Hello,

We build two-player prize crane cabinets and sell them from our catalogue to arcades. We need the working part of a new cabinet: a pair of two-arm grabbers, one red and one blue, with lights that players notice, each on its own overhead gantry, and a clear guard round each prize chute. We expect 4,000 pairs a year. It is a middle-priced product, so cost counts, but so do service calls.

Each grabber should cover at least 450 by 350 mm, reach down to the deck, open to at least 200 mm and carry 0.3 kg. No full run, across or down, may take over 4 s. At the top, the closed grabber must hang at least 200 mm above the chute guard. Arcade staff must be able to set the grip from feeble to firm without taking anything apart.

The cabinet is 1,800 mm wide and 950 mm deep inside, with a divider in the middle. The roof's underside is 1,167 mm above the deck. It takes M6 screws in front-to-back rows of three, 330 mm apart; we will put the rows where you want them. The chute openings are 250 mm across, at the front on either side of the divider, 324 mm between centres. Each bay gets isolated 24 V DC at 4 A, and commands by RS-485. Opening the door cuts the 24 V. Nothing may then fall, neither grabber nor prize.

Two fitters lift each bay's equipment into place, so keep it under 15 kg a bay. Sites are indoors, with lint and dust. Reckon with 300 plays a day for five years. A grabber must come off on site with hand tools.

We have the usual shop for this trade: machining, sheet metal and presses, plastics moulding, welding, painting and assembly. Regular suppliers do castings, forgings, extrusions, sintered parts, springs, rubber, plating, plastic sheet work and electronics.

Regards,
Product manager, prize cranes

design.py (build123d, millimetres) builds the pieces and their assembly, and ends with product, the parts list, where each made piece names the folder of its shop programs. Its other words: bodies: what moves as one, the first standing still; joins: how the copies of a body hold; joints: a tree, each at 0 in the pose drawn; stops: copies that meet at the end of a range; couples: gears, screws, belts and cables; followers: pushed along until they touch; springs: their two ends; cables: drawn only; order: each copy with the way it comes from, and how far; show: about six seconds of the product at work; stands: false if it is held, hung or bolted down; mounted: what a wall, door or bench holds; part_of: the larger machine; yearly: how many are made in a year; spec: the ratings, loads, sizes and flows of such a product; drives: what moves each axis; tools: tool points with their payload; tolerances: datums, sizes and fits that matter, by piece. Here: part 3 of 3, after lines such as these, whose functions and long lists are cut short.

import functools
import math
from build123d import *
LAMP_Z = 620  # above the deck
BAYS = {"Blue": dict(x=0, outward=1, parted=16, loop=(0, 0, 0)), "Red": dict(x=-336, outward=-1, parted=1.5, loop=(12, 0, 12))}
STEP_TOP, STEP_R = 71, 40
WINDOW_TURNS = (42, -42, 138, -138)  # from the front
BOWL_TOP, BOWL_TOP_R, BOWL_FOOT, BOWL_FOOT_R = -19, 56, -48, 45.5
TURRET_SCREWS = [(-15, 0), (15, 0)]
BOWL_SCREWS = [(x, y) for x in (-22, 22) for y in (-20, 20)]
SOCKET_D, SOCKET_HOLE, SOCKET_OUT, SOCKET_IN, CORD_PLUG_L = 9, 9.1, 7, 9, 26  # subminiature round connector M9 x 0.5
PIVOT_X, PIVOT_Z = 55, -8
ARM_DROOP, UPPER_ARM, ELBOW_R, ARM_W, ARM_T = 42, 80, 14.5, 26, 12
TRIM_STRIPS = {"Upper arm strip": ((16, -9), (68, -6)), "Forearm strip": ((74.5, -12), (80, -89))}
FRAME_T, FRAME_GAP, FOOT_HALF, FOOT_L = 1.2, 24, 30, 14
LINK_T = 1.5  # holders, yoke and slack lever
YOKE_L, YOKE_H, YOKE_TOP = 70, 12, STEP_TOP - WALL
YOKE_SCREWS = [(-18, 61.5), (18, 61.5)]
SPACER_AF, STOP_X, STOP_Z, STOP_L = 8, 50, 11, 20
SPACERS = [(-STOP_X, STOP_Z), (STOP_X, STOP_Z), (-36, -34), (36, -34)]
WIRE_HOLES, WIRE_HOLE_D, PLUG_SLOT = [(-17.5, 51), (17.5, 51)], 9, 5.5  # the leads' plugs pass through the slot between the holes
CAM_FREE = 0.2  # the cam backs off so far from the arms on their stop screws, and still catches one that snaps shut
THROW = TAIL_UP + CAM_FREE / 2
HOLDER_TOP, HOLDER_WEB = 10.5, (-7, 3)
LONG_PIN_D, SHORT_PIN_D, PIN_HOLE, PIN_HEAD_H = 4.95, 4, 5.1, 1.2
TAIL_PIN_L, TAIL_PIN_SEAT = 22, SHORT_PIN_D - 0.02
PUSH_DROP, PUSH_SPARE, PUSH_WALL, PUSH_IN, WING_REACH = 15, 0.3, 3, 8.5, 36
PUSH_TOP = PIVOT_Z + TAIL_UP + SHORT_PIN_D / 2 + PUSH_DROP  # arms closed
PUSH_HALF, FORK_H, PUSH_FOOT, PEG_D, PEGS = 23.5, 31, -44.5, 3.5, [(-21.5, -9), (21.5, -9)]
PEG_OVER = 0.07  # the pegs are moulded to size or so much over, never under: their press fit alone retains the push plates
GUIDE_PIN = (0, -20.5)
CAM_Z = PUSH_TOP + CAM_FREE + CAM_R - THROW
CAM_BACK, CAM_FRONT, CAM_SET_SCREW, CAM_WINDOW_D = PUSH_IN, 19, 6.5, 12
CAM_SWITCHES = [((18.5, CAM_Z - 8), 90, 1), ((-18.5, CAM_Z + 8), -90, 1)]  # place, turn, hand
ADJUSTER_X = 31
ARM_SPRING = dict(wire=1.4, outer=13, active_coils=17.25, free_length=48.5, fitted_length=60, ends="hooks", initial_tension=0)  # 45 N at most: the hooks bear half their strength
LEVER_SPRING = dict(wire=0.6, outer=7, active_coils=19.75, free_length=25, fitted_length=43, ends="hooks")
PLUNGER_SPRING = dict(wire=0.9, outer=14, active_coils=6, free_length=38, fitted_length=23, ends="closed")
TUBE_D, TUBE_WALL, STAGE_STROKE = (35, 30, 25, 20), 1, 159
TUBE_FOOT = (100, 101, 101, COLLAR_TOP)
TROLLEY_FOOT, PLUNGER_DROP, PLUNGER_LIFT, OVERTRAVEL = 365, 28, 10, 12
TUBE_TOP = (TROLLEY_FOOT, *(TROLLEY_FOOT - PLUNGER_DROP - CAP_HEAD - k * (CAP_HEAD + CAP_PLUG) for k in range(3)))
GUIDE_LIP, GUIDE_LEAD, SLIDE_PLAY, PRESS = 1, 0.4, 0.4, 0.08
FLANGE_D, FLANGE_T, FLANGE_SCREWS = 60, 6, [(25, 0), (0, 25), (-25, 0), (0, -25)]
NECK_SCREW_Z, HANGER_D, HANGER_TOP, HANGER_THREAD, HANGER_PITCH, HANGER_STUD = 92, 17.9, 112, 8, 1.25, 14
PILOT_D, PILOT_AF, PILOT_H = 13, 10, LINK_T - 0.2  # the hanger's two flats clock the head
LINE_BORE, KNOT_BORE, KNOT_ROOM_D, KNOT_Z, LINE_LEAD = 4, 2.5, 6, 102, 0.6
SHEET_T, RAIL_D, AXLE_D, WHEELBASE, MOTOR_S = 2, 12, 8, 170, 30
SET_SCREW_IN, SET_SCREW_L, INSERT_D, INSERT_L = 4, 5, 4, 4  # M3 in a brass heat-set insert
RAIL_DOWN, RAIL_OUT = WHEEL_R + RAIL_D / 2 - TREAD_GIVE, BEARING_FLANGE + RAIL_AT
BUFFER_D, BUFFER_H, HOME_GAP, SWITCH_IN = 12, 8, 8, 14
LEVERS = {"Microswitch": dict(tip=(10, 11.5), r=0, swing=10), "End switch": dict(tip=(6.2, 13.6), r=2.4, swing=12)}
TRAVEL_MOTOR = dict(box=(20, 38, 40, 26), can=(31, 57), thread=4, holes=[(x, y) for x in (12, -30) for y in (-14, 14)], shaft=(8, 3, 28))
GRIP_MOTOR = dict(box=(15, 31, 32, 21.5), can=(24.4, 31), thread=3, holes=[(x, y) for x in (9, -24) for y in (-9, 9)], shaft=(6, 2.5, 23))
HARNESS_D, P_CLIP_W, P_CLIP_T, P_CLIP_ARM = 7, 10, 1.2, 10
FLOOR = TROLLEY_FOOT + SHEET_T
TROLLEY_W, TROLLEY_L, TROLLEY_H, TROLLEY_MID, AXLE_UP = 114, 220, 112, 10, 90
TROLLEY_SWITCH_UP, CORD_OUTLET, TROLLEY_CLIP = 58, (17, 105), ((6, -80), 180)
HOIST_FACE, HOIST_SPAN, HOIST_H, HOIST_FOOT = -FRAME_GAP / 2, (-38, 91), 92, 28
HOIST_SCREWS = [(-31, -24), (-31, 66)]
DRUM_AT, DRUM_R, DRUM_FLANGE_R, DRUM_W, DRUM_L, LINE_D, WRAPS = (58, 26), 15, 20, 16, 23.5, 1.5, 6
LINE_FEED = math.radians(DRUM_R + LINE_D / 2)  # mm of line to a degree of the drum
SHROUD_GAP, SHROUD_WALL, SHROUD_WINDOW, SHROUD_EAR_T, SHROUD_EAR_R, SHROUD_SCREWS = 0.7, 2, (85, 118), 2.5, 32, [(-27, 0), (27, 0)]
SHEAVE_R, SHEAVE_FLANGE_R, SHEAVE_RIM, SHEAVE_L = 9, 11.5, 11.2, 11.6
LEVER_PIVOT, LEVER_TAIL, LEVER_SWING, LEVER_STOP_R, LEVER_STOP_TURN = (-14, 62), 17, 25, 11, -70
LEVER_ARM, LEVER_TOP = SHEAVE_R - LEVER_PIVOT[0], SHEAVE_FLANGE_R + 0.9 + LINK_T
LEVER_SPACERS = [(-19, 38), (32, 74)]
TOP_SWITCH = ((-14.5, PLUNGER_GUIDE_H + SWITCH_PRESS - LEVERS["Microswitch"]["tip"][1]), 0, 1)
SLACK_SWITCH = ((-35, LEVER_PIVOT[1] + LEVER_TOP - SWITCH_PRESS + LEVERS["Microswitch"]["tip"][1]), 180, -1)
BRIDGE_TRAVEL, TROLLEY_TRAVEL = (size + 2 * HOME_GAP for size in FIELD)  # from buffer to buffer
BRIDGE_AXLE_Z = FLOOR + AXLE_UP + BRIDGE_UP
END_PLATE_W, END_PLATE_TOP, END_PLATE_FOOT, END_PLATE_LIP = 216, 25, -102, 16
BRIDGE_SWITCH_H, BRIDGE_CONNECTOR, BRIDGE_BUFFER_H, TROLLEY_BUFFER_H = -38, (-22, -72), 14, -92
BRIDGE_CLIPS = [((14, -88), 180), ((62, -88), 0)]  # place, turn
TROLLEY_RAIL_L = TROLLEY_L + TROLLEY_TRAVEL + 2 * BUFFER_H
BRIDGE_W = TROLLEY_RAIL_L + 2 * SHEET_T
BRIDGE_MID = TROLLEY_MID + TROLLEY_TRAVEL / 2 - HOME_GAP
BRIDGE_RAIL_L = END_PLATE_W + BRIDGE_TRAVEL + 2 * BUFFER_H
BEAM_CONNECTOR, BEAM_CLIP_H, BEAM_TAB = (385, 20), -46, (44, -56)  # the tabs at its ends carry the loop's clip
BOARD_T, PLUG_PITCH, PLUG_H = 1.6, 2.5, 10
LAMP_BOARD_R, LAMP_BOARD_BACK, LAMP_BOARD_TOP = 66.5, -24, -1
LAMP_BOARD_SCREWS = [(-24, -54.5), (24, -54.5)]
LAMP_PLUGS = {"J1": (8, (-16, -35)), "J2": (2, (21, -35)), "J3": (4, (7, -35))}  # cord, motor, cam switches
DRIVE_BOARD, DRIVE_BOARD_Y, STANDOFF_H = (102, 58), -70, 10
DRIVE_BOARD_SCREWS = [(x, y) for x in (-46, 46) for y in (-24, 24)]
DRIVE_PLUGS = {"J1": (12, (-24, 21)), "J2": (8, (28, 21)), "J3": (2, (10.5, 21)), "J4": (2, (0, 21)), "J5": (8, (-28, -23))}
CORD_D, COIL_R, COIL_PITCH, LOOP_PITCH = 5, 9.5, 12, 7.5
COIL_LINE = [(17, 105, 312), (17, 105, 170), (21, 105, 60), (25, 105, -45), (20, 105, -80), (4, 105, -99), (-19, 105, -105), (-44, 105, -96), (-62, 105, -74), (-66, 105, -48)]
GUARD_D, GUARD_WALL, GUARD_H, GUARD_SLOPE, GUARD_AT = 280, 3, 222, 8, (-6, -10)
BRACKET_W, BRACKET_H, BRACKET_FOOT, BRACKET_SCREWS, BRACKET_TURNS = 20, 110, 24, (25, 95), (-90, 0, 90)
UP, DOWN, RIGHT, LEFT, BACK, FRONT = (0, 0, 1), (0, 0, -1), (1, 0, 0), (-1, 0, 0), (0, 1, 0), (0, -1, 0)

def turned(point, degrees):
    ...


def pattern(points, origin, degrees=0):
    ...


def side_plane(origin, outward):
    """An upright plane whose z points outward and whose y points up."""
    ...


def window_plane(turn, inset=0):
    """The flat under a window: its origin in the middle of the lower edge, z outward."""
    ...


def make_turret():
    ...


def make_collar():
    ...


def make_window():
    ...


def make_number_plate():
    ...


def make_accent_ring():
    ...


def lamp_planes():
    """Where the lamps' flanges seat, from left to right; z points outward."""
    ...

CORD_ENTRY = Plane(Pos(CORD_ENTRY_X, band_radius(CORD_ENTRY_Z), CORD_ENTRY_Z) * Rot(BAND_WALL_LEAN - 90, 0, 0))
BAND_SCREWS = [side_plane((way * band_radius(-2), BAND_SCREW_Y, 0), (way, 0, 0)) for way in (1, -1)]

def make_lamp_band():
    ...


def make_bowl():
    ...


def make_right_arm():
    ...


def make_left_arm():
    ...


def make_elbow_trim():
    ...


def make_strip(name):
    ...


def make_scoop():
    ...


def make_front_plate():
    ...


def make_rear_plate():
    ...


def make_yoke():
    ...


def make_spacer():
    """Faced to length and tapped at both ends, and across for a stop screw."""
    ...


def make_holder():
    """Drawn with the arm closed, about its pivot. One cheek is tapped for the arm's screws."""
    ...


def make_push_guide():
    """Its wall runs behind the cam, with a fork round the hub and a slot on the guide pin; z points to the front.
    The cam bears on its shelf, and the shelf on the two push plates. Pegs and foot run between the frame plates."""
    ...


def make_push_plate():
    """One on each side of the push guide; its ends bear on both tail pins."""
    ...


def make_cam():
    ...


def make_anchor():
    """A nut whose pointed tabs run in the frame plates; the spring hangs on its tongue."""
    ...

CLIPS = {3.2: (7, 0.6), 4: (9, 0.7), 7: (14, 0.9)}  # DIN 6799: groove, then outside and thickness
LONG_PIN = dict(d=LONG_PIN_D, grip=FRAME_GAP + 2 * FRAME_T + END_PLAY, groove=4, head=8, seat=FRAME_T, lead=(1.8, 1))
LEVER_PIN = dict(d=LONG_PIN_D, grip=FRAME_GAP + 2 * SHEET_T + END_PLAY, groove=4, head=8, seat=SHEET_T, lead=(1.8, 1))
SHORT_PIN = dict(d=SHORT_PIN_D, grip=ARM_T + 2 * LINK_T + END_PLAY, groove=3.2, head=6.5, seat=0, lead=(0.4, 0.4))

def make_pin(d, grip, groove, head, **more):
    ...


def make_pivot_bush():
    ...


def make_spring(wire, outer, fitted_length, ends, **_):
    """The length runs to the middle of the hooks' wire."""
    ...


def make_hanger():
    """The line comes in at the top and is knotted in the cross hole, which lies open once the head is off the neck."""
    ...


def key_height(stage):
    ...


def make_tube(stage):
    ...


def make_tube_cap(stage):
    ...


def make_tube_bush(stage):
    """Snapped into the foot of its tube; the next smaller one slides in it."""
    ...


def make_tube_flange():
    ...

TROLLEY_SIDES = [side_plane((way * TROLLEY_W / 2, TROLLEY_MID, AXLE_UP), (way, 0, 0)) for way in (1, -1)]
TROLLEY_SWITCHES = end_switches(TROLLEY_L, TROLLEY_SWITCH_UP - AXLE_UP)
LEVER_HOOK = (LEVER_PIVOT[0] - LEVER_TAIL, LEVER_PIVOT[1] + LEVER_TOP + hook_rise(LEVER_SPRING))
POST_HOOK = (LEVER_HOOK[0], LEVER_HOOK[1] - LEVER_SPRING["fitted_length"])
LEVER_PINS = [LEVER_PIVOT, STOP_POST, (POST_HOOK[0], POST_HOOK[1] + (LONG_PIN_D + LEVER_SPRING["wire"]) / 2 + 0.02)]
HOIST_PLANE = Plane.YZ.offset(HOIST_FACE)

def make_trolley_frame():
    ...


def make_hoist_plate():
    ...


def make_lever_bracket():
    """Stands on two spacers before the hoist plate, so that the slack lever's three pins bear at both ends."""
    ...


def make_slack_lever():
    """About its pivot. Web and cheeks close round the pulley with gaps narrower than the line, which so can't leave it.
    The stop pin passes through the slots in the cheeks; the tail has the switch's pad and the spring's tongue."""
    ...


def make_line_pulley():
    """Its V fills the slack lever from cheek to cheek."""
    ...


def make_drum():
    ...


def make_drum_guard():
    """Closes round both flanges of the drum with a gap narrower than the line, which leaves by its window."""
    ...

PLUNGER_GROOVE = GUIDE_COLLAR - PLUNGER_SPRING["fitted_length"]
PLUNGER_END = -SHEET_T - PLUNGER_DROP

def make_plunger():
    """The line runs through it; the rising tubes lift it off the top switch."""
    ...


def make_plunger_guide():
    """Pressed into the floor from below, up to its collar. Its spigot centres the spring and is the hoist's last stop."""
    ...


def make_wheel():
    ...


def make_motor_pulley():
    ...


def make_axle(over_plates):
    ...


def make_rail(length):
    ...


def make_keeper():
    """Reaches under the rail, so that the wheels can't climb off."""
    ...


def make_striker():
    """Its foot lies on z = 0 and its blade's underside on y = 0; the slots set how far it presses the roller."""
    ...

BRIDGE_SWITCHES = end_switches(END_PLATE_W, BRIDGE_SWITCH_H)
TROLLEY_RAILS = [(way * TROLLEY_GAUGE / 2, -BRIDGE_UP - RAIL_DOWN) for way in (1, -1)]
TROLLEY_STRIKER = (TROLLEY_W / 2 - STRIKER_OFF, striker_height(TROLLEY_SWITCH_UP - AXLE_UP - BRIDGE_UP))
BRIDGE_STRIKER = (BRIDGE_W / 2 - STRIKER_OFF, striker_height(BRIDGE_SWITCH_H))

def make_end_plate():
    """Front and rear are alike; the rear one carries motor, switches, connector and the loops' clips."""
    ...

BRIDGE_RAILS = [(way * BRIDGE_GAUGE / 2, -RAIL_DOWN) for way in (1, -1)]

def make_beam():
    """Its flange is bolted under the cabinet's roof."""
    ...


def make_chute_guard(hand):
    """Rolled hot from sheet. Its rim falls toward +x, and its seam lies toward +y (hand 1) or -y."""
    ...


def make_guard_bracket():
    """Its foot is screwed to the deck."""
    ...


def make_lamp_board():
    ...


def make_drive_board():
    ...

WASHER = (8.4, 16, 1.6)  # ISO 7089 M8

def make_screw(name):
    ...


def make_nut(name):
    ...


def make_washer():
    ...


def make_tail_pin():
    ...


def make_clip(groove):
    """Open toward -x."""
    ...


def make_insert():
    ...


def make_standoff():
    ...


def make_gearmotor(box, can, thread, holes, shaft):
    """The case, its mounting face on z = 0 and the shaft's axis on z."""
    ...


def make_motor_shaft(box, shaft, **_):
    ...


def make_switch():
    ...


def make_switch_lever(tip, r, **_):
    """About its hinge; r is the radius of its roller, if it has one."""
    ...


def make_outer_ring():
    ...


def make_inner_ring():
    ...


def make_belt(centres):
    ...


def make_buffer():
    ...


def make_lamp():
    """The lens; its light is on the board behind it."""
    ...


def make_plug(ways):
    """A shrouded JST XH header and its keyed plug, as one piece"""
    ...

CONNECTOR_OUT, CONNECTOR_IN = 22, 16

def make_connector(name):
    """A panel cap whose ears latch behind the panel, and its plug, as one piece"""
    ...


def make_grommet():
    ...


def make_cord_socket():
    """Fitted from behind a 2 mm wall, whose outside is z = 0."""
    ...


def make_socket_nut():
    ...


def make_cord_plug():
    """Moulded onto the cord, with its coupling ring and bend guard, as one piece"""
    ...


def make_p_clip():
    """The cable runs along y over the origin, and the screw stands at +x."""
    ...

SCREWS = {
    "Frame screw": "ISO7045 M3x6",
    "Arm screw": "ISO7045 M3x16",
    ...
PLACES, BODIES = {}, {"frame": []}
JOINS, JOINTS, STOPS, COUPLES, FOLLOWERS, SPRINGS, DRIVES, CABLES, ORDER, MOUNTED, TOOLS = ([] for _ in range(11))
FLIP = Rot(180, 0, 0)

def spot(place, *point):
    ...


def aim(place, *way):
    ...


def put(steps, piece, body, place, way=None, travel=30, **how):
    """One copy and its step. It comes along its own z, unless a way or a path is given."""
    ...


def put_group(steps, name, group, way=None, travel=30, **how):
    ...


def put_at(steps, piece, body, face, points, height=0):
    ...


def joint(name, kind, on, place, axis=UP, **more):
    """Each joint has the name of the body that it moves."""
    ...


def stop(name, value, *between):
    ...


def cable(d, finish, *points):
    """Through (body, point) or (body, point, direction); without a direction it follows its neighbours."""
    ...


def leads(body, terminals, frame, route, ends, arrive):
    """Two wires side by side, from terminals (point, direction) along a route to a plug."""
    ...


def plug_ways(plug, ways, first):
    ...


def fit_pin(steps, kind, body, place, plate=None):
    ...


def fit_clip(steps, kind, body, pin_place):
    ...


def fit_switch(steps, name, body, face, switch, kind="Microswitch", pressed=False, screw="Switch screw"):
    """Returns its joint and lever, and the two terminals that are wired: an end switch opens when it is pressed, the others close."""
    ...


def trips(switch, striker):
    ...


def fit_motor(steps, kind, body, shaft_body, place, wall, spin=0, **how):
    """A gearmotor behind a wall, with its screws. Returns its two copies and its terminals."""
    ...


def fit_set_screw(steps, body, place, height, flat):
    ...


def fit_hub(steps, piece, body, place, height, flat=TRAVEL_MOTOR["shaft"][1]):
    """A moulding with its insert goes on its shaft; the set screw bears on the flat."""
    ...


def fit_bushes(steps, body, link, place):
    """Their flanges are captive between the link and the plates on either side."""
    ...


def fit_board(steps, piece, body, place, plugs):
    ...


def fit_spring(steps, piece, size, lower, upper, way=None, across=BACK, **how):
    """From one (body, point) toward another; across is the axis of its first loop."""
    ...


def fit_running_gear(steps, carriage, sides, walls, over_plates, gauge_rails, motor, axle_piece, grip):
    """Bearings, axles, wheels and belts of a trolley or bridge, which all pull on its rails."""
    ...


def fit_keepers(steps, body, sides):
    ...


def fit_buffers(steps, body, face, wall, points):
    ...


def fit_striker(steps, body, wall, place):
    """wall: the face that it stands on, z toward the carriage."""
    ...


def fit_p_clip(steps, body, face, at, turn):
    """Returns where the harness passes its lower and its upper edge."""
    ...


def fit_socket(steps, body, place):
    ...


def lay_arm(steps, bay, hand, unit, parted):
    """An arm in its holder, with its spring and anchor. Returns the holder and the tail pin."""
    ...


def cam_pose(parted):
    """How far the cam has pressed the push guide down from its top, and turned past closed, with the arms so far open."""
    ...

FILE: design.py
def lay_head(steps, bay, unit, parted):
    """All is stacked from the front on the rear plate's pins, with the springs slack; the adjusting screws then stretch them.
    Returns the place of the cord's plug on the lamp board."""
    head, cam_body, plate_body = (f"{bay.lower()} {name}" for name in ("head", "grip", "push plate"))
    drop, cam_turn = cam_pose(parted)
    outside = FRAME_GAP / 2 + FRAME_T
    middle = unit * Plane.XZ.location
    front, rear = middle * Pos(0, 0, outside), middle * Pos(0, 0, -outside) * Rot(0, 180, 0)

    rear_plate = put(steps, "Rear plate", head, unit)
    put_at(steps, "Grommet", head, rear, WIRE_HOLES)
    pins = [rear * Pos(*p) * Rot(0, 0, -90) for p in (GUIDE_PIN, (-PIVOT_X, PIVOT_Z), (PIVOT_X, PIVOT_Z))]
    guide_pin, *_ = [fit_pin(steps, "Long", head, p, rear_plate) for p in pins]
    motor, terminals = fit_motor(steps, "Grip", head, cam_body, middle * Pos(0, CAM_Z, -outside) * Rot(0, 0, 90), FRAME_T, cam_turn - 90)
    slider, guide_place = [], middle * Pos(0, PUSH_TOP + CAM_FREE - drop)
    guide = put(slider, "Push guide", plate_body, guide_place)
    plates = [put(slider, "Push plate", plate_body, guide_place * Pos(0, 0, -PUSH_IN - FRAME_T), BACK, 10)]
    put_group(steps, plate_body, slider, FRONT, 40)
    cam_place = middle * Pos(0, CAM_Z) * Rot(0, 0, cam_turn)
    cam = put(steps, "Cam", cam_body, cam_place)
    fit_set_screw(steps, cam_body, cam_place, CAM_SET_SCREW, GRIP_MOTOR["shaft"][1])
    for p in SPACERS:
        put(steps, "Spacer", head, middle * Pos(*p))
    put_at(steps, "Frame screw", head, rear, SPACERS)
    joint(plate_body, "slide", head, unit * Pos(0, 0, GUIDE_PIN[1]), range=[drop - 2 * THROW - PUSH_SPARE, drop])
    for value in (drop - 2 * THROW - PUSH_SPARE, drop):
        stop(plate_body, value, guide, guide_pin)
    FOLLOWERS.append({"joint": plate_body, "between": [guide, cam], "toward": 1})
    # The strongest springs ask just under 1 N m, friction included; the driver's current limit gives the peak.
    # The self-locking worm stands as the brake
    DRIVES.append({"joint": cam_body, "by": motor, "rated": 1, "peak": 1.4, "speed": 180, "brake": True})

    yoke, under_yoke = [], unit * Pos(0, 0, YOKE_TOP - LINK_T) * FLIP
    put(yoke, "Yoke", head, unit)
    put(yoke, "Hanger", head, unit)
    put(yoke, "Hanger washer", head, under_yoke)
    put(yoke, "Hanger nut", head, under_yoke * Pos(0, 0, WASHER[2]))
    put_group(steps, f"{bay.lower()} yoke", yoke, UP, 30)
    put_at(steps, "Frame screw", head, rear, YOKE_SCREWS)
    arms = {hand: lay_arm(steps, bay, hand, unit, parted) for hand in ("right", "left")}
    plates.append(put(steps, "Push plate", plate_body, guide_place * Pos(0, 0, PUSH_IN), travel=10))
    JOINS.extend([plate, guide, "press"] for plate in plates)
    put(steps, "Front plate", head, unit, FRONT)
    put_at(steps, "Grommet", head, front, WIRE_HOLES)
    put_at(steps, "Frame screw", head, front, SPACERS + YOKE_SCREWS)
    for p in pins:
        fit_clip(steps, "Long", head, p)
    for (hand, (holder, tail_pin)), side in zip(arms.items(), (1, -1)):
        body = f"{bay.lower()} {hand} arm"
        put(steps, "Adjusting screw", head, unit * Pos(side * ADJUSTER_X, 0, YOKE_TOP), travel=35)
        stop_screw = put(steps, "Stop screw", head, unit * Pos(side * STOP_X, 0, PIVOT_Z + HOLDER_TOP + STOP_L))
        put(steps, "Stop nut", head, unit * Pos(side * STOP_X, 0, STOP_Z + SPACER_AF / 2))
        stop(body, -parted, holder, stop_screw)
        FOLLOWERS.append({"joint": body, "between": [tail_pin, plates[0]], "toward": -1})
    switches = [fit_switch(steps, f"{bay.lower()} {name} switch", head, front, s, screw="Cam switch screw") for name, s in zip(("closed", "open"), CAM_SWITCHES)]
    for switch, _ in switches:
        trips(switch, cam)

    put(steps, "Bowl", head, unit, path=[[0, 0, -43], [0, -160, 0]])
    put_at(steps, "Tapping screw", head, unit * FLIP, BOWL_SCREWS, -BOWL_FOOT)
    band_group, board_group = [], []
    band = put(band_group, "Lamp band", head, unit)
    fit_socket(band_group, head, unit * CORD_ENTRY.location)
    colours = ("Green", "Red") if bay == "Blue" else ("Red", "Green")
    lamps = [put(band_group, f"{colours[k % 2]} lamp", head, unit * seat.location, aim(seat.location, *DOWN), 12) for k, seat in enumerate(lamp_planes())]
    _, plugs = fit_board(board_group, "Lamp board", head, unit * Pos(0, 0, LAMP_BOARD_TOP - BOARD_T), LAMP_PLUGS)
    put_group(band_group, f"{bay.lower()} lamp board", board_group, DOWN, 30)
    JOINS.extend([lamp, band, "press"] for lamp in lamps)
    put_at(band_group, "Board screw", head, unit * FLIP, [(x, -y) for x, y in LAMP_BOARD_SCREWS], BOARD_T - LAMP_BOARD_TOP)
    put_group(steps, f"{bay.lower()} band", band_group, UP, 125)
    for seat in BAND_SCREWS:
        put(steps, "Band screw", head, unit * seat.location, travel=15)
    put(steps, f"{bay} ring", head, unit, travel=100)
    turret = put(steps, "Turret", head, unit, travel=90)
    put_at(steps, "Frame screw", head, unit, TURRET_SCREWS, STEP_TOP)
    for turn in WINDOW_TURNS:
        JOINS.append([put(steps, f"{bay} window", head, unit * window_plane(turn).location, travel=15), turret, "glue"])
    JOINS.append([put(steps, "Number plate", head, unit, FRONT, 15), turret, "glue"])
    put(steps, "Collar", head, unit, travel=45)

    (hole_x, hole_z) = WIRE_HOLES[1]
    route = [(8, 36, -40), (20, 31, -32), (22, 26, 0), (21, 25, 41), (hole_x, 16, hole_z), (hole_x, 0, hole_z), (hole_x, -16, hole_z), (20, -31, 38)]
    leads(head, [(t, BACK) for t in terminals], unit, route, plug_ways(plugs["J2"], 2, 1), DOWN)
    leads(head, switches[0][1], unit, [(31, -22, 19), (22, -28, 27), (12, -33, 24)], plug_ways(plugs["J3"], 4, 3), DOWN)
    leads(head, switches[1][1], unit, [(-31, -22, 35), (-20, -27, 28), (-4, -28, 26), (3, -33, 20)], plug_ways(plugs["J3"], 4, 1), DOWN)
    return plugs["J1"]


TUBES = ("Outer tube", "Second tube", "Third tube", "Neck tube")


def lay_telescope(steps, bay, unit):
    """Nested from the neck outward. Returns the cap that lifts the plunger."""
    bodies = [f"{bay.lower()} {name}" for name in ("trolley", "second tube", "third tube", "head")]
    tubes, caps, keys = {}, {}, {}
    for stage in (3, 2, 1, 0):
        body = bodies[stage]
        if stage == 3:
            tubes[stage] = put(steps, TUBES[stage], body, unit)
        else:
            group = []
            tubes[stage] = put(group, TUBES[stage], body, unit)
            if stage == 0:  # soft-soldered before plating
                JOINS.append([put(group, "Tube flange", body, unit * Pos(0, 0, TROLLEY_FOOT - FLANGE_T)), tubes[0], "solder"])
            bush = put(group, f"{TUBES[stage]} bush", body, unit * Pos(0, 0, TUBE_FOOT[stage]), DOWN)
            JOINS.extend([bush, tubes[stage], kind] for kind in ("press", "snap"))
            put_group(steps, f"{bay.lower()} {TUBES[stage].lower()} set", group, DOWN, 280)
            keys[stage + 1] = put(steps, "Key screw", bodies[stage + 1], unit * Pos(0, TUBE_D[stage + 1] / 2, key_height(stage + 1)) * Rot(-90, 0, 0), travel=15)
        if stage > 0:
            caps[stage] = put(steps, f"{TUBES[stage]} cap", body, unit * Pos(0, 0, TUBE_TOP[stage]))
    # The tubes ride on the neck until their keys land at the foot of their slots.
    # Each runs in the next larger one; their slides are both measured from the trolley
    for stage in (2, 1):
        joint(bodies[stage], "slide", bodies[0], unit * Pos(0, 0, TUBE_FOOT[stage]), DOWN, range=[-OVERTRAVEL, stage * STAGE_STROKE])
        FOLLOWERS.append({"joint": bodies[stage], "between": [caps[stage], caps[stage + 1]], "toward": 1})
        stop(bodies[stage], stage * STAGE_STROKE, keys[stage], tubes[stage - 1])
    return caps[1]


def lay_hoist(steps, bay, floor):
    """The hoist plate with all that it carries. Returns motor and switch terminals, and the top switch."""
    trolley, drum_body, lever_body, pulley_body = (f"{bay.lower()} {name}" for name in ("trolley", "hoist", "slack lever", "line pulley"))
    face = floor * HOIST_PLANE.location
    plate, back, middle = put(steps, "Hoist plate", trolley, floor), face * Pos(0, 0, -SHEET_T), face * Pos(0, 0, -HOIST_FACE)
    pins = [back * Pos(*p) * FLIP for p in LEVER_PINS]
    posts = [fit_pin(steps, "Lever", trolley, p, plate) for p in pins]
    for p in LEVER_SPACERS:
        put(steps, "Spacer", trolley, middle * Pos(*p))
        put(steps, "Frame screw", trolley, back * Pos(*p) * FLIP)
    motor, terminals = fit_motor(steps, "Travel", trolley, drum_body, back * Pos(*DRUM_AT), SHEET_T)
    drum = fit_hub(steps, "Drum", drum_body, middle * Pos(*DRUM_AT, -DRUM_W / 2), DRUM_L - SET_SCREW_IN)
    put(steps, "Drum guard", trolley, face * Pos(*DRUM_AT))
    put_at(steps, "Frame screw", trolley, face * Pos(*DRUM_AT), SHROUD_SCREWS, SHROUD_EAR_T)
    top_switch, top_leads = fit_switch(steps, f"{bay.lower()} top switch", trolley, face, TOP_SWITCH)
    slack_switch, slack_leads = fit_switch(steps, f"{bay.lower()} slack switch", trolley, face, SLACK_SWITCH, pressed=True)

    group, pivot = [], middle * Pos(*LEVER_PIVOT)
    lever = put(group, "Slack lever", lever_body, pivot * Rot(-90, 0, 0))
    fit_bushes(group, lever_body, lever, pivot)
    put(group, "Line pulley", pulley_body, pivot * Pos(LEVER_ARM, 0), DOWN)
    pin_place = pivot * Pos(LEVER_ARM, 0, ARM_T / 2 + LINK_T)
    fit_pin(group, "Short", lever_body, pin_place)
    fit_clip(group, "Short", lever_body, pin_place)
    ends = (trolley, spot(floor, 0, *POST_HOOK)), (lever_body, spot(floor, 0, *LEVER_HOOK))
    fit_spring(group, "Lever spring", LEVER_SPRING, *ends, across=RIGHT, path=[[0, 0, 1], [0, -15, 0]])
    put_group(steps, lever_body, group, RIGHT, 40)
    put(steps, "Lever bracket", trolley, face * Pos(0, 0, FRAME_GAP))
    put_at(steps, "Frame screw", trolley, face, LEVER_SPACERS, FRAME_GAP + SHEET_T)
    for p, turn in zip(pins, (180, 0, 180)):
        fit_clip(steps, "Lever", trolley, p * Rot(0, 0, turn))
    joint(lever_body, "hinge", trolley, pivot, range=[0, LEVER_SWING], holds_by="load")  # 2.5 N in the line hold it down; the head alone weighs 10
    joint(pulley_body, "hinge", lever_body, pivot * Pos(LEVER_ARM, 0))
    stop(lever_body, 0, lever, posts[1])
    stop(lever_body, LEVER_SWING, lever, posts[1])
    trips(slack_switch, lever)

    head, line_r, stroke = f"{bay.lower()} head", DRUM_R + LINE_D / 2, [-OVERTRAVEL, 3 * STAGE_STROKE]
    afield = {f"{bay.lower()} bridge": 0.7 * BRIDGE_TRAVEL, trolley: TROLLEY_TRAVEL / 2}  # the controller lowers only where the head is clear of the chute guard
    next(j for j in JOINTS if j["name"] == drum_body).update(range=[round(mm / LINE_FEED, 1) for mm in stroke], after=afield)
    joint(head, "cord", trolley, floor * Pos(0, 0, PLUNGER_END), DOWN, range=stroke)  # it hangs on the line, and the keyed tubes keep it from swinging
    COUPLES.append({"follows": head, "drive": drum_body, "ratio": LINE_FEED, "drum": drum})
    # Head, tubes, prize and plunger spring ask 0.4 N m at 100 rpm; the driver's current limit gives the peak, 54 N in the line.
    # The self-locking worm stands as the brake
    DRIVES.append({"joint": drum_body, "by": motor, "rated": 0.6, "peak": 0.85, "speed": 600, "brake": True})
    lay, leaves = (LINE_D + 0.03) * WRAPS, -28  # the line leaves the drum and meets the pulley so many degrees from their tops
    wraps = [(lay / 2 - lay * k / (6 * WRAPS), *pattern([(0, line_r)], DRUM_AT, 60 * k + leaves)[0]) for k in range(6 * WRAPS + 1)]
    over = [(0, *pattern([(0, SHEAVE_R)], (SHEAVE_R, LEVER_PIVOT[1]), turn)[0]) for turn in (leaves, 10, 50)]
    fall = [(body, spot(floor, 0, 0, z), DOWN) for body, z in ((trolley, LEVER_PIVOT[1]), (trolley, PLUNGER_END), (head, KNOT_Z - FLOOR))]
    cable(LINE_D, "white cloth", *[(trolley, spot(floor, *p)) for p in wraps + over], *fall)
    return terminals, [(point, (1, -0.6, 0.3)) for point, _ in top_leads], slack_leads, top_switch


def coiled_cord(bay, unit, loop, floor, trolley_plug, head_plug):
    """Coiled behind the tube and under the head, with a plug at each end. Each socket has a lead to its board."""
    bodies = [f"{bay.lower()} {name}" for name in ("trolley", "second tube", "third tube", "head")]
    line, coil, run, k = Edge.make_spline([Vector(p) + Vector(loop) * min(k, 1) for k, p in enumerate(COIL_LINE)]), [], 0, 0
    length = line.length
    while run < length:
        middle, along = line.position_at(run / length), line.tangent_at(run / length)
        across, (c, s) = along.cross(Vector(BACK)).normalized(), turned((1, 0), 60 * k)
        pitch = LOOP_PITCH if middle.Z < BOWL_FOOT + 10 else COIL_PITCH
        way = (across * -s + Vector(BACK) * c) * (2 * math.pi * COIL_R) + along * pitch
        stage = min(3, int((COIL_LINE[0][2] - middle.Z) / 90))
        coil.append((bodies[stage], spot(unit, *(middle + (across * c + Vector(BACK) * s) * COIL_R)), tuple(way)))
        run, k = run + pitch / 6, k + 1
    trolley, head, (hole_x, hole_z) = bodies[0], bodies[3], WIRE_HOLES[0]
    outlet, entry = floor * Pos(*CORD_OUTLET, -SHEET_T) * FLIP, unit * CORD_ENTRY.location
    for body, socket in ((trolley, outlet), (head, entry)):
        put(ORDER, "Cord plug", body, socket, travel=15)
    cord = functools.partial(cable, CORD_D, "#d9d5c5 plastic")
    cord((trolley, spot(outlet, 0, 0, CORD_PLUG_L), DOWN), *coil, (head, spot(unit, -50, 116, -16)), (head, spot(unit, -30, 116, -1)), (head, spot(entry, 0, 0, CORD_PLUG_L), FRONT))
    cord((trolley, spot(trolley_plug, 0, 0, PLUG_H), UP), *[(trolley, spot(floor, *p)) for p in ((32, -36, 44), (36, -10, 50), (36, 50, 50), (25, 92, 38))], (trolley, spot(outlet, 0, 0, -SOCKET_IN), DOWN))
    cord(
        (head, spot(entry, 0, 0, -SOCKET_IN), FRONT), (head, spot(unit, -21, 44, 14)), (head, spot(unit, -22, 34, 37)),
        *[(head, spot(unit, hole_x, y, hole_z), FRONT) for y in (14, -14)],
        (head, spot(unit, hole_x, -33, 37)), (head, spot(head_plug, 0, 0, PLUG_H), DOWN),
    )


def lay_guard(x, outward):
    place, group = Pos(x + outward * GUARD_AT[0], GUARD_AT[1]) * Rot(0, 0, 90 - 90 * outward), []
    put(group, "Chute guard" if outward > 0 else "Left chute guard", "frame", place)
    for turn in BRACKET_TURNS:
        wall = place * Rot(0, 0, turn) * Pos(GUARD_D / 2, 0, 0)
        MOUNTED.append(put(group, "Guard bracket", "frame", wall, aim(wall, *RIGHT)))
        put_at(group, "Long gantry screw", "frame", wall * Rot(0, -90, 0), [(z, 0) for z in BRACKET_SCREWS], GUARD_WALL + 0.06)
    ORDER.extend(group)

def lay_bay(bay, x, outward, parted, loop):
    unit, name = Pos(x, 0, LAMP_Z), bay.lower()
    floor, bridge, trolley, plunger_body = unit * Pos(0, 0, FLOOR), f"{name} bridge", f"{name} trolley", f"{name} plunger"

    # fixed rails between two beams; the whole gantry is built on the bench and then lifted under the roof
    gantry, home, inward = [], END_PLATE_W / 2 + BUFFER_H + HOME_GAP, Rot(0, 180, 0)
    beam_faces = [unit * side_plane((outward * offset, BRIDGE_MID, BRIDGE_AXLE_Z), (outward * way, 0, 0)).location for offset, way in ((-home, -1), (BRIDGE_RAIL_L - home, 1))]
    beams = [put(gantry, "Beam", "frame", beam_faces[0])]
    fixed_rails = [put(gantry, "Bridge rail", "frame", unit * Pos(outward * (BRIDGE_RAIL_L / 2 - home), BRIDGE_MID + s, BRIDGE_AXLE_Z + h) * Rot(0, 90, 0), DOWN, 50) for s, h in BRIDGE_RAILS]
    beams.append(put(gantry, "Beam", "frame", beam_faces[1]))
    MOUNTED.extend(beams)
    beam_buffers, beam_strikers = [], []
    for face, beam in zip(beam_faces, beams):
        rearward = aim(face, *RIGHT)[1]
        put_at(gantry, "Rail screw", "frame", face, BRIDGE_RAILS, SHEET_T)
        beam_buffers.append(fit_buffers(gantry, "frame", face, beam, [(way * rearward * (BRIDGE_W - SHEET_T) / 2, BRIDGE_BUFFER_H) for way in (1, -1)]))
        beam_strikers.append(fit_striker(gantry, "frame", face * inward, (-rearward * BRIDGE_STRIKER[0], BRIDGE_STRIKER[1])))

    # trolley
    steps, telescope, board_group, hoist_group = [], [], [], []
    sides, underside = [floor * side.location for side in TROLLEY_SIDES], floor * Pos(0, 0, -SHEET_T)
    frame = put(steps, "Trolley frame", trolley, floor)
    guide = put(steps, "Plunger guide", trolley, floor, DOWN)
    JOINS.append([guide, frame, "press"])
    plunger = put(steps, "Plunger", plunger_body, floor, travel=50)
    fit_spring(steps, "Plunger spring", PLUNGER_SPRING, (plunger_body, spot(floor, 0, 0, PLUNGER_GROOVE)), (trolley, spot(floor, 0, 0, 0)), DOWN)
    plunger_clip = put(steps, "Plunger clip", plunger_body, floor * Pos(0, 0, PLUNGER_GROOVE - CLIPS[7][1]), RIGHT, 15)
    fit_socket(steps, trolley, underside * Pos(*CORD_OUTLET) * FLIP)
    cap = lay_telescope(telescope, bay, unit)
    put_group(steps, f"{name} telescope", telescope, DOWN, 40)
    put_at(steps, "Flange screw", trolley, underside * FLIP, FLANGE_SCREWS, FLANGE_T)
    trolley_switches = [fit_switch(steps, f"{name} {end} switch", trolley, sides[1] * Pos(0, 0, -SHEET_T) * inward, s, "End switch", end == "front") for end, s in zip(("rear", "front"), TROLLEY_SWITCHES)]
    board_place = floor * Pos(0, DRIVE_BOARD_Y, STANDOFF_H)
    motor, trolley_terminals = fit_motor(steps, "Travel", trolley, f"{trolley} motor", sides[0] * Pos(MOTOR_S, 0, -SHEET_T), SHEET_T, path=[[-35, 0, 0], [0, 0, 60]])
    hoist_terminals, top_leads, slack_leads, top_switch = lay_hoist(hoist_group, bay, floor)
    put_group(steps, f"{name} hoist unit", hoist_group, path=[[0, 0, 3], [0, -9, 0], [0, 0, 120]])
    put_at(steps, "Gantry screw", trolley, underside * FLIP, [(x, -y) for x, y in HOIST_SCREWS])
    # The board slides in and out at the open front, on standoffs that are screwed from below.
    _, plugs = fit_board(board_group, "Drive board", trolley, board_place, DRIVE_PLUGS)
    for p in DRIVE_BOARD_SCREWS:
        put(board_group, "Standoff", trolley, board_place * Pos(*p, -STANDOFF_H), DOWN)
    put_at(board_group, "Frame screw", trolley, board_place, DRIVE_BOARD_SCREWS, BOARD_T)
    put_group(steps, f"{name} drive board", board_group, FRONT, 80)
    put_at(steps, "Frame screw", trolley, underside * Pos(0, DRIVE_BOARD_Y) * FLIP, DRIVE_BOARD_SCREWS)
    joint(plunger_body, "slide", trolley, floor, range=[-PLUNGER_LIFT, OVERTRAVEL])
    stop(plunger_body, -PLUNGER_LIFT, plunger, guide)
    stop(plunger_body, OVERTRAVEL, plunger_clip, guide)
    FOLLOWERS.append({"joint": plunger_body, "between": [plunger, cap], "toward": -1})
    trips(top_switch, plunger)

    # bridge
    carriage = []
    ends = [unit * side_plane((0, BRIDGE_MID + way * BRIDGE_W / 2, BRIDGE_AXLE_Z), (0, way, 0)).location for way in (1, -1)]
    insides = [end * Pos(0, 0, -SHEET_T) * inward for end in ends]
    plates = [put(carriage, "End plate", bridge, ends[0])]
    rails = [put(carriage, "Trolley rail", bridge, ends[1] * Pos(s, h, -BRIDGE_W / 2)) for s, h in TROLLEY_RAILS]
    plates.append(put(carriage, "End plate", bridge, ends[1]))
    plate_buffers, plate_strikers = [], []
    for end, inside, plate in zip(ends, insides, plates):
        put_at(carriage, "Rail screw", bridge, end, TROLLEY_RAILS)
        plate_buffers.append(fit_buffers(carriage, bridge, end * Pos(0, 0, -SHEET_T), plate, [(way * (TROLLEY_W - SHEET_T) / 2, TROLLEY_BUFFER_H) for way in (1, -1)]))
        plate_strikers.append(fit_striker(carriage, bridge, inside, (-aim(inside, *RIGHT)[0] * TROLLEY_STRIKER[0], TROLLEY_STRIKER[1])))
    bridge_motor, bridge_terminals = fit_motor(carriage, "Travel", bridge, f"{bridge} motor", ends[0] * Pos(MOTOR_S, 0, -SHEET_T), SHEET_T)
    bridge_switches = [fit_switch(carriage, f"{name} {end} switch", bridge, insides[0], s, "End switch", s[2] != outward) for end, s in zip(("right", "left"), BRIDGE_SWITCHES)]
    fit_running_gear(steps, trolley, sides, [frame, frame], TROLLEY_W, rails, motor, "Trolley axle", 8)
    put_group(carriage, trolley, steps, path=[[0, 60, 0], [0, 0, 420]])
    fit_keepers(carriage, trolley, sides)
    fit_running_gear(carriage, bridge, ends, plates, BRIDGE_W, fixed_rails, bridge_motor, "Bridge axle", 14)
    put_group(gantry, bridge, carriage, path=[[outward * 60, 0, 0], [0, 0, 500]])
    fit_keepers(gantry, bridge, ends)
    for body, on, place, axis, travel, buffers, moving in ((bridge, "frame", ends[0], (-outward, 0, 0), BRIDGE_TRAVEL, beam_buffers, plates[0]), (trolley, bridge, sides[0], RIGHT, TROLLEY_TRAVEL, plate_buffers[::-1], frame)):
        joint(body, "slide", on, place * Pos(0, -RAIL_DOWN, RAIL_OUT), axis, range=[-HOME_GAP, travel - HOME_GAP])
        for value, pair in zip((-HOME_GAP, travel - HOME_GAP), buffers):
            stop(body, value, moving, pair[0])
    for (switch, _), striker in zip(trolley_switches + bridge_switches, plate_strikers + beam_strikers[::-outward]):
        trips(switch, striker)

    # The harness is one made-up lead. Its two loops hang from clips that point down, behind and under all that the trolley sweeps.
    inlet, branch = beam_faces[1] * Pos(outward * BEAM_CONNECTOR[0], BEAM_CONNECTOR[1], SHEET_T), ends[0] * Pos(*BRIDGE_CONNECTOR)
    JOINS.extend([[put(gantry, "Connector", "frame", inlet), beams[1], "snap"], [put(gantry, "Branch connector", bridge, branch), plates[0], "snap"]])
    beam_clip = fit_p_clip(gantry, "frame", beam_faces[1] * inward, (-outward * BEAM_CONNECTOR[0], BEAM_CLIP_H), 90 + 90 * outward)
    in_clip, out_clip = [fit_p_clip(gantry, bridge, ends[0], *clip) for clip in BRIDGE_CLIPS][::outward]
    trolley_clip = fit_p_clip(gantry, trolley, sides[1], *TROLLEY_CLIP)
    put_group(ORDER, f"{name} gantry", gantry, DOWN, 100)

    # head
    head = []
    head_plug = lay_head(head, bay, unit, parted)
    put_group(ORDER, f"{name} head", head, DOWN, 40)
    for turn in (90, -90):
        put(ORDER, "Neck screw", f"{name} head", unit * Pos(0, 0, NECK_SCREW_Z) * Rot(0, turn, 0) * Pos(0, 0, TUBE_D[3] / 2))
    TOOLS.append({"on": f"Bowl-{len(PLACES['Bowl'])}", "at": spot(unit, 0, 0, -140), "payload_kg": 0.3})

    lay_guard(x, outward)

    # wiring of the gantry
    coiled_cord(bay, unit, loop, floor, plugs["J2"], head_plug)
    below = lambda clip, *offset: (clip[0][0], list(Vector(clip[0][1]) + Vector(offset)))
    arch = spot(ends[0], (BRIDGE_CLIPS[0][0][0] + BRIDGE_CLIPS[1][0][0]) / 2, -58, 9)
    cable(
        HARNESS_D, "grey plastic",
        ("frame", spot(inlet, 0, 0, -CONNECTOR_IN), aim(inlet, *DOWN)), ("frame", spot(inlet, 0, -21, -CONNECTOR_IN - 21), DOWN),
        *[(*edge, DOWN) for edge in beam_clip[::-1]], (*below(beam_clip, -outward * 40, -4, -95), (-outward, -0.1, -0.6)),
        (*below(in_clip, outward * 40, 4, -65), (-outward, -0.1, 0.6)), *[(*edge, UP) for edge in in_clip],
        (bridge, arch, (-outward, 0, 0)),
        *[(*edge, DOWN) for edge in out_clip[::-1]], (*below(out_clip, 0, 0, -55), DOWN), (*below(out_clip, 0, -45, -115), (0, -1, -0.4)),
        (*below(trolley_clip, 0, 45, -70), (0, -1, 0.4)), *[(*edge, UP) for edge in trolley_clip],
        *[(trolley, spot(floor, *p)) for p in ((-66, -10, 35), (-63, -33, 42), (-42, -49, 43))], (trolley, spot(plugs["J1"], 0, 0, PLUG_H), DOWN),
    )
    cable(4, "grey plastic", (bridge, arch, BACK), *[(bridge, spot(branch, *p)) for p in ((45, 14, 30), (15, 5, 40))], (bridge, spot(branch, 0, 0, CONNECTOR_OUT), FRONT))
    leads(trolley, [(t, FRONT) for t in trolley_terminals], floor, [(36, -66, 72), (16, -55, 42)], plug_ways(plugs["J3"], 2, 1), DOWN)
    leads(trolley, [(t, (0.3, -0.3, 1)) for t in hoist_terminals], floor, [(-20, -43, 38), (-4, -47, 34)], plug_ways(plugs["J4"], 2, 1), DOWN)
    switch_routes = (
        (top_leads, [(1, -28, 10), (0, -37, 24), (-5, -48, 38), (-10, -78, 38)]),
        (slack_leads, [(-6, -48, 100), (-3, -58, 88), (-3, -62, 60), (-16, -82, 38)]),
        (trolley_switches[1][1], [(-48, -86, 42), (-38, -90, 36)]),
        (trolley_switches[0][1], [(-51, 100, 42), (-51, 86, 46), (-50, 66, 54), (-48, 0, 58), (-44, -56, 56), (-40, -82, 38)]),
    )
    for k, (terminals, route) in enumerate(switch_routes):
        leads(trolley, terminals, floor, route, plug_ways(plugs["J5"], 8, 7 - 2 * k), DOWN)
    ways = lambda s: [spot(branch, s, h, -CONNECTOR_IN) for h in (-3, 3)]
    descent = [(BRIDGE_CONNECTOR[0], -48, -8), (BRIDGE_CONNECTOR[0], -60, -22)]
    leads(bridge, [(t, RIGHT) for t in bridge_terminals], ends[0], [(-75, -2, -28), (-64, -18, -34), (-45, -23, -20), (-28, -32, -8), *descent], ways(0), BACK)
    for (_, terminals), way in zip(bridge_switches, (-1, 1)):
        along = [(way * 90, -54, -6), (way * 74, -50, -6), (way * 58, -33, -6), (BRIDGE_CONNECTOR[0] + way * 14, -32, -7)]
        leads(bridge, terminals, ends[0], along + descent, ways(way * 6), BACK)


for bay, setting in BAYS.items():
    lay_bay(bay, **setting)


def copies(piece, shape):
    return [place * shape for place in PLACES.get(piece, [])]


def screws(piece):
    return copies(piece, make_screw(SCREWS[piece]))


if __name__ == "__main__":
    window, ring, right_arm, left_arm, lamp = make_window(), make_accent_ring(), make_right_arm(), make_left_arm(), make_lamp()
    assembly = Compound(children=[
        *copies("Collar", make_collar()),  # Collar
        *copies("Turret", make_turret()),  # Turret
        *copies("Blue window", window),  # Blue window
        *copies("Red window", window),  # Red window
        *copies("Number plate", make_number_plate()),  # Number plate
        *copies("Blue ring", ring),  # Blue ring
        *copies("Red ring", ring),  # Red ring
        *copies("Lamp band", make_lamp_band()),  # Lamp band
        *copies("Bowl", make_bowl()),  # Bowl
        *copies("Blue right arm", right_arm),  # Blue right arm
        *copies("Blue left arm", left_arm),  # Blue left arm
        *copies("Red right arm", right_arm),  # Red right arm
        *copies("Red left arm", left_arm),  # Red left arm
        *copies("Elbow trim", make_elbow_trim()),  # Elbow trim
        *copies("Upper arm strip", make_strip("Upper arm strip")),  # Upper arm strip
        *copies("Forearm strip", make_strip("Forearm strip")),  # Forearm strip
        *copies("Scoop", make_scoop()),  # Scoop
        *copies("Front plate", make_front_plate()),  # Front plate
        *copies("Rear plate", make_rear_plate()),  # Rear plate
        *copies("Yoke", make_yoke()),  # Yoke
        *copies("Spacer", make_spacer()),  # Spacer
        *copies("Hanger", make_hanger()),  # Hanger
        *copies("Holder", make_holder()),  # Holder
        *copies("Push plate", make_push_plate()),  # Push plate
        *copies("Push guide", make_push_guide()),  # Push guide
        *copies("Cam", make_cam()),  # Cam
        *copies("Spring anchor", make_anchor()),  # Spring anchor
        *copies("Arm spring", make_spring(**ARM_SPRING)),  # Arm spring
        *copies("Long pin", make_pin(**LONG_PIN)),  # Long pin
        *copies("Lever pin", make_pin(**LEVER_PIN)),  # Lever pin
        *copies("Short pin", make_pin(**SHORT_PIN)),  # Short pin
        *copies("Pivot bush", make_pivot_bush()),  # Pivot bush
        *copies("Lamp board", make_lamp_board()),  # Lamp board
        *copies("Outer tube", make_tube(0)),  # Outer tube
        *copies("Second tube", make_tube(1)),  # Second tube
        *copies("Third tube", make_tube(2)),  # Third tube
        *copies("Neck tube", make_tube(3)),  # Neck tube
        *copies("Second tube cap", make_tube_cap(1)),  # Second tube cap
        *copies("Third tube cap", make_tube_cap(2)),  # Third tube cap
        *copies("Neck tube cap", make_tube_cap(3)),  # Neck tube cap
        *copies("Outer tube bush", make_tube_bush(0)),  # Outer tube bush
        *copies("Second tube bush", make_tube_bush(1)),  # Second tube bush
        *copies("Third tube bush", make_tube_bush(2)),  # Third tube bush
        *copies("Tube flange", make_tube_flange()),  # Tube flange
        *copies("Trolley frame", make_trolley_frame()),  # Trolley frame
        *copies("Hoist plate", make_hoist_plate()),  # Hoist plate
        *copies("Lever bracket", make_lever_bracket()),  # Lever bracket
        *copies("Drum", make_drum()),  # Drum
        *copies("Drum guard", make_drum_guard()),  # Drum guard
        *copies("Slack lever", make_slack_lever()),  # Slack lever
        *copies("Line pulley", make_line_pulley()),  # Line pulley
        *copies("Lever spring", make_spring(**LEVER_SPRING)),  # Lever spring
        *copies("Plunger", make_plunger()),  # Plunger
        *copies("Plunger guide", make_plunger_guide()),  # Plunger guide
        *copies("Plunger spring", make_spring(**PLUNGER_SPRING)),  # Plunger spring
        *copies("Drive board", make_drive_board()),  # Drive board
        *copies("Wheel", make_wheel()),  # Wheel
        *copies("Motor pulley", make_motor_pulley()),  # Motor pulley
        *copies("Trolley axle", make_axle(TROLLEY_W)),  # Trolley axle
        *copies("Bridge axle", make_axle(BRIDGE_W)),  # Bridge axle
        *copies("Keeper", make_keeper()),  # Keeper
        *copies("Striker", make_striker()),  # Striker
        *copies("Trolley rail", make_rail(TROLLEY_RAIL_L)),  # Trolley rail
        *copies("Bridge rail", make_rail(BRIDGE_RAIL_L)),  # Bridge rail
        *copies("End plate", make_end_plate()),  # End plate
        *copies("Beam", make_beam()),  # Beam
        *copies("Chute guard", make_chute_guard(1)),  # Chute guard
        *copies("Left chute guard", make_chute_guard(-1)),  # Left chute guard
        *copies("Guard bracket", make_guard_bracket()),  # Guard bracket
        *copies("Grip gearmotor", make_gearmotor(**GRIP_MOTOR)),  # Grip gearmotor
        *copies("Grip motor shaft", make_motor_shaft(**GRIP_MOTOR)),  # Grip motor shaft
        *copies("Travel gearmotor", make_gearmotor(**TRAVEL_MOTOR)),  # Travel gearmotor
        *copies("Travel motor shaft", make_motor_shaft(**TRAVEL_MOTOR)),  # Travel motor shaft
        *copies("Bearing outer ring", make_outer_ring()),  # Bearing outer ring
        *copies("Bearing inner ring", make_inner_ring()),  # Bearing inner ring
        *copies("Motor belt", make_belt(WHEELBASE / 2 - MOTOR_S)),  # Motor belt
        *copies("Axle belt", make_belt(WHEELBASE)),  # Axle belt
        *copies("Microswitch", make_switch()),  # Microswitch
        *copies("Switch lever", make_switch_lever(**LEVERS["Microswitch"])),  # Switch lever
        *copies("End switch", make_switch()),  # End switch
        *copies("Roller lever", make_switch_lever(**LEVERS["End switch"])),  # Roller lever
        *copies("Red lamp", lamp),  # Red lamp
        *copies("Green lamp", lamp),  # Green lamp
        *copies("Connector", make_connector("Connector")),  # Connector
        *copies("Branch connector", make_connector("Branch connector")),  # Branch connector
        *copies("Cord socket", make_cord_socket()),  # Cord socket
        *copies("Socket nut", make_socket_nut()),  # Socket nut
        *copies("Cord plug", make_cord_plug()),  # Cord plug
        *copies("P-clip", make_p_clip()),  # P-clip
        *copies("Grommet", make_grommet()),  # Grommet
        *copies("Buffer", make_buffer()),  # Buffer
        *copies("Insert", make_insert()),  # Insert
        *copies("Standoff", make_standoff()),  # Standoff
        *copies("Plug 2-way", make_plug(2)),  # Plug 2-way
        *copies("Plug 4-way", make_plug(4)),  # Plug 4-way
        *copies("Plug 8-way", make_plug(8)),  # Plug 8-way
        *copies("Plug 12-way", make_plug(12)),  # Plug 12-way
        *copies("Long pin clip", make_clip(4)),  # Long pin clip
        *copies("Short pin clip", make_clip(3.2)),  # Short pin clip
        *copies("Plunger clip", make_clip(7)),  # Plunger clip
        *copies("Stop nut", make_nut("ISO4032 M3")),  # Stop nut
        *copies("Hanger nut", make_nut("ISO7040 M8")),  # Hanger nut
        *copies("Hanger washer", make_washer()),  # Hanger washer
        *copies("Tail pin", make_tail_pin()),  # Tail pin
        *screws("Frame screw"),  # Frame screw
        *screws("Arm screw"),  # Arm screw
        *screws("Scoop screw"),  # Scoop screw
        *screws("Trim screw"),  # Trim screw
        *screws("Tapping screw"),  # Tapping screw
        *screws("Board screw"),  # Board screw
        *screws("Switch screw"),  # Switch screw
        *screws("Cam switch screw"),  # Cam switch screw
        *screws("Band screw"),  # Band screw
        *screws("Motor screw"),  # Motor screw
        *screws("Flange screw"),  # Flange screw
        *screws("Adjusting screw"),  # Adjusting screw
        *screws("Stop screw"),  # Stop screw
        *screws("Neck screw"),  # Neck screw
        *screws("Key screw"),  # Key screw
        *screws("Gantry screw"),  # Gantry screw
        *screws("Long gantry screw"),  # Long gantry screw
        *screws("Set screw"),  # Set screw
        *screws("Rail screw"),  # Rail screw
    ])


# ---------------------------------------------------------------- product
def made(names, material, finish, folder=None):
    return {name: {"folder": folder or name.lower().replace(" ", "_"), "material": material, "finish": finish} for name in names}


def tapped(d, pitch, points, top, depth):
    return [{"male": False, "d": d, "pitch": pitch, "from": [*p, top], "to": [*p, top - depth]} for p in points]


def stud(d, pitch, top, length):
    return {"male": True, "d": d, "pitch": pitch, "from": [0, 0, top], "to": [0, 0, top - length]}


def bought(name, material, finish, grams, **more):
    return {"bought": name, "material": material, "finish": finish, "grams": grams, **more}


COLOURS = {"Blue": "#1238a8 plastic", "Red": "#8c1428 plastic"}
WINDOW_COLOURS = {"Blue": "#4c9cf0 plastic", "Red": "#a83048 plastic"}
GRIP_UNIT = "worm gear motor 370, 24 V 0.3 A, 150:1, 30 rpm, 2.5 N m at stall, self-locking"
TRAVEL_UNIT = "worm gear motor 555, 24 V 0.8 A, 30:1, 100 rpm, 1.5 N m at stall, self-locking, 8 mm D-shaft"
SWITCH_UNIT, END_SWITCH_UNIT = (f"subminiature microswitch with {lever} lever, gold contacts, 30 V 0.1 A" for lever in ("leaf", "roller"))
BEARING_UNIT, SOCKET_UNIT = "flanged ball bearing F688ZZ 8x16x5", "subminiature round panel socket M9, 8-way, 1 A, with its nut and lead"
PIECES = {
    **made(["Collar", "Turret", "Lamp band"], "ABS", "#8e8e94 paint"),
    **made(["Bowl"], "ABS", "#606066 paint"),
    **made(["Number plate"], "ABS", "#c4c4cc plastic"),
    **{f"{bay} {part}": {"folder": part.replace(" ", "_"), "material": "ABS", "finish": COLOURS[bay]} for bay in COLOURS for part in ("ring", "right arm", "left arm")},
    **{f"{bay} window": {"folder": "window", "material": "PC", "finish": WINDOW_COLOURS[bay]} for bay in COLOURS},
    **made(["Elbow trim", *TRIM_STRIPS, "Scoop"], "stainless steel 304", "stainless steel"),
    **made(["Front plate", "Rear plate", "Yoke", "Holder", "Push plate", "Spring anchor", "Slack lever"], "steel DC01", "zinc steel"),
    **made(["Trolley frame", "Hoist plate", "Lever bracket", "Keeper", "Striker", "End plate", "Beam", "Guard bracket"], "steel DC01", "zinc steel"),
    **made(["Spacer", "Hanger", "Plunger"], "free-cutting steel 11SMnPb30", "zinc steel"),
    **made(["Long pin", "Lever pin", "Short pin"], "cold-heading steel C10C", "zinc steel"),
    **made(["Arm spring", "Lever spring", "Plunger spring"], "spring steel", "steel"),
    **made(["Cam"], "sintered steel", "steel"),
    **made(["Push guide", "Pivot bush", "Drum", "Drum guard", "Line pulley", "Plunger guide", "Wheel", "Motor pulley"], "acetal (POM)", "white plastic"),
    **made([f"{tube} cap" for tube in TUBES[1:]] + [f"{tube} bush" for tube in TUBES[:3]], "acetal (POM)", "grey plastic"),
    **made([*TUBES, "Tube flange"], "brass C260", "chrome"),
    **made(["Trolley axle", "Bridge axle"], "hardened shaft steel", "steel"),
    **made(["Trolley rail", "Bridge rail"], "steel C45", "chrome"),
    **made(["Chute guard", "Left chute guard"], "acrylic", "clear"),
    **made(["Lamp board", "Drive board"], "FR4", "green plastic"),
    "Grip gearmotor": bought(GRIP_UNIT, "zinc", "zinc steel", 152, threads=tapped(3, 0.5, GRIP_MOTOR["holes"], 0, 8)),
    "Grip motor shaft": bought(GRIP_UNIT, "steel", "steel", 9),
    "Travel gearmotor": bought(TRAVEL_UNIT, "zinc", "zinc steel", 330, threads=tapped(4, 0.7, TRAVEL_MOTOR["holes"], 0, 8)),
    "Travel motor shaft": bought(TRAVEL_UNIT, "steel", "steel", 20),
    "Bearing outer ring": bought(BEARING_UNIT, "steel", "steel", 3),
    "Bearing inner ring": bought(BEARING_UNIT, "steel", "steel", 1.5),
    "Motor belt": bought("round polyurethane belt 3 x 198", "TPU", "black rubber", 2),
    "Axle belt": bought("round polyurethane belt 3 x 410", "TPU", "black rubber", 4),
    "Microswitch": bought(SWITCH_UNIT, "PBT-GF30", "black plastic", 1.7),
    "Switch lever": bought(SWITCH_UNIT, "stainless spring steel 301", "steel", 0.2),
    "End switch": bought(END_SWITCH_UNIT, "PBT-GF30", "black plastic", 1.7),
    "Roller lever": bought(END_SWITCH_UNIT, "stainless spring steel 301", "steel", 0.3),
    "Red lamp": bought("press-in lens 8 mm, red", "PC", "#ff2848 plastic", 0.4),
    "Green lamp": bought("press-in lens 8 mm, green", "PC", "#b8e028 plastic", 0.4),
    "Connector": bought("Mate-N-Lok 12-way panel connector with plug, 9 A", "PA6", "white plastic", 18),
    "Branch connector": bought("Mate-N-Lok 6-way panel connector with plug, 9 A", "PA6", "white plastic", 10),
    "Cord socket": bought(SOCKET_UNIT, "brass", "chrome", 4, threads=[stud(SOCKET_D, 0.5, SOCKET_OUT, SOCKET_OUT)]),
    "Socket nut": bought(SOCKET_UNIT, "brass", "chrome", 0.7, threads=tapped(SOCKET_D, 0.5, [(0, 0)], 2, 2)),
    "Cord plug": bought("subminiature round plug M9, 8-way, 1 A, moulded on with its cord grip", "TPU", "#d9d5c5 plastic", 5, threads=tapped(SOCKET_D, 0.5, [(0, 0)], SOCKET_OUT, 4)),
    "P-clip": bought(f"nylon cable clamp (P-clip) for {HARNESS_D} mm", "PA6", "black plastic", 0.7),
    **{f"Plug {ways}-way": bought(f"JST XH {ways}-way header with plug, 3 A", "PA6", "white plastic", 0.25 * ways) for ways in (2, 4, 8, 12)},
    "Standoff": bought(f"hexagon standoff M3 x {STANDOFF_H}, tapped through", "brass", "brass", 1.6, threads=tapped(3, 0.5, [(0, 0)], STANDOFF_H, STANDOFF_H)),
    "Grommet": bought("split rubber grommet 9 x 6", "rubber", "black rubber", 0.2),
    "Insert": {"bought": f"INSERT M3x{INSERT_L}"},
    "Buffer": {"bought": f"FOOT {BUFFER_D}x{BUFFER_H}"},
    "Long pin clip": {"bought": "DIN6799 4"},
    "Short pin clip": {"bought": "DIN6799 3.2"},
    "Plunger clip": {"bought": "DIN6799 7"},
    "Stop nut": {"bought": "ISO4032 M3"},
    "Hanger nut": {"bought": "ISO7040 M8"},
    "Hanger washer": {"bought": "ISO7089 M8"},
    "Tail pin": {"bought": f"ISO2338 {SHORT_PIN_D}x{TAIL_PIN_L}"},
    **{name: {"bought": size} for name, size in SCREWS.items()},
}
PIECES["Hanger"]["threads"] = [stud(HANGER_THREAD, HANGER_PITCH, YOKE_TOP - PILOT_H, HANGER_STUD - PILOT_H)]
for name in ("Neck screw", "Band screw", "Trim screw", "Scoop screw", "Adjusting screw"):
    PIECES[name]["finish"] = "blackened steel"


def cam_turn(bay, degrees):
    """The grip joint's value when its cam stands so far past closed."""
    return round(degrees - cam_pose(BAYS[bay]["parted"])[1], 1)


def both(**moves):
    return {f"{bay.lower()} {name}": cam_turn(bay, value) if name == "grip" else value[k] if isinstance(value, tuple) else value for k, bay in enumerate(BAYS) for name, value in moves.items()}


SHOW = [
    {"light": True, "seconds": 0.2},
    {"move": both(bridge=(340, 280)), "seconds": 0.9},
    {"move": both(trolley=(230, 320), grip=180), "seconds": 0.9},
    {"move": both(hoist=(1650, 1400)), "seconds": 1.2},
    {"move": both(grip=360), "seconds": 0.6},
    {"move": both(hoist=0), "seconds": 1.2},
    {"move": both(bridge=0, trolley=0), "seconds": 1},
    {"move": both(grip=540), "seconds": 0.6},
]

product = {
    "name": "Two-arm prize grabbers on overhead gantries",
    "yearly": 4000,  # pairs, one pair to a cabinet
    "pieces": PIECES,
    "bodies": BODIES,
    "joins": JOINS,
    "joints": JOINTS,
    "stops": STOPS,
    "couples": COUPLES,
    "followers": FOLLOWERS,
    "springs": SPRINGS,
    "drives": DRIVES,
    "tools": TOOLS,
    "tolerances": {"Push guide": {"features": [{"at": [*p, way * (PUSH_IN + FRAME_T / 2)], "d": PEG_D + PRESS, "size": [0, PEG_OVER]} for p in PEGS for way in (1, -1)]}},
    # Electrics of each bay.
    # 24 V, 4 A: from a fused outlet of the cabinet's isolated supply through its door switch, which cuts all drives, to the
    #   connector on the outer beam, then by the 12-core harness to J1 of the drive board and its fuse F1.
    # 5 V, 0.5 A: from converter U6 on the drive board, for controller U1, line driver U7, the switches' pull-ups and the lamps.
    # Bridge motor: driver U2, J1, harness, branch connector. Trolley motor: U3, J3. Hoist motor: U4, J4.
    #   Grip motor: U5, J2, coiled cord, J2 of the lamp board. The drivers limit at 1.14 A, the grip's at 0.43 A.
    #   Bridge and trolley start and stop over 0.3 s (24 mm), the hoist over 0.1 s (8 mm).
    # Bridge end switches: branch connector, harness, J1. Trolley end, top and slack switches: J5. These six are closed while
    #   their axis may run, so that a broken core stops it. Cam switches: J3 of the lamp board, coiled cord, J2.
    #   All are filtered inputs of U1, which also ends a move that outlasts its full travel by 0.3 s.
    # Lamps: Q1 and Q2 each sink every second one through the coiled cord.
    # Commands come by RS-485 on a twisted pair of the harness, to U7; U1 runs on a crystal.
    "cables": CABLES,
    "order": ORDER,
    "show": SHOW,
    "stands": False,
    "mounted": MOUNTED,
    "part_of": "two-player prize crane cabinet",
    "spec": {"grams": 10800 * len(BAYS), "volts": 24},
}
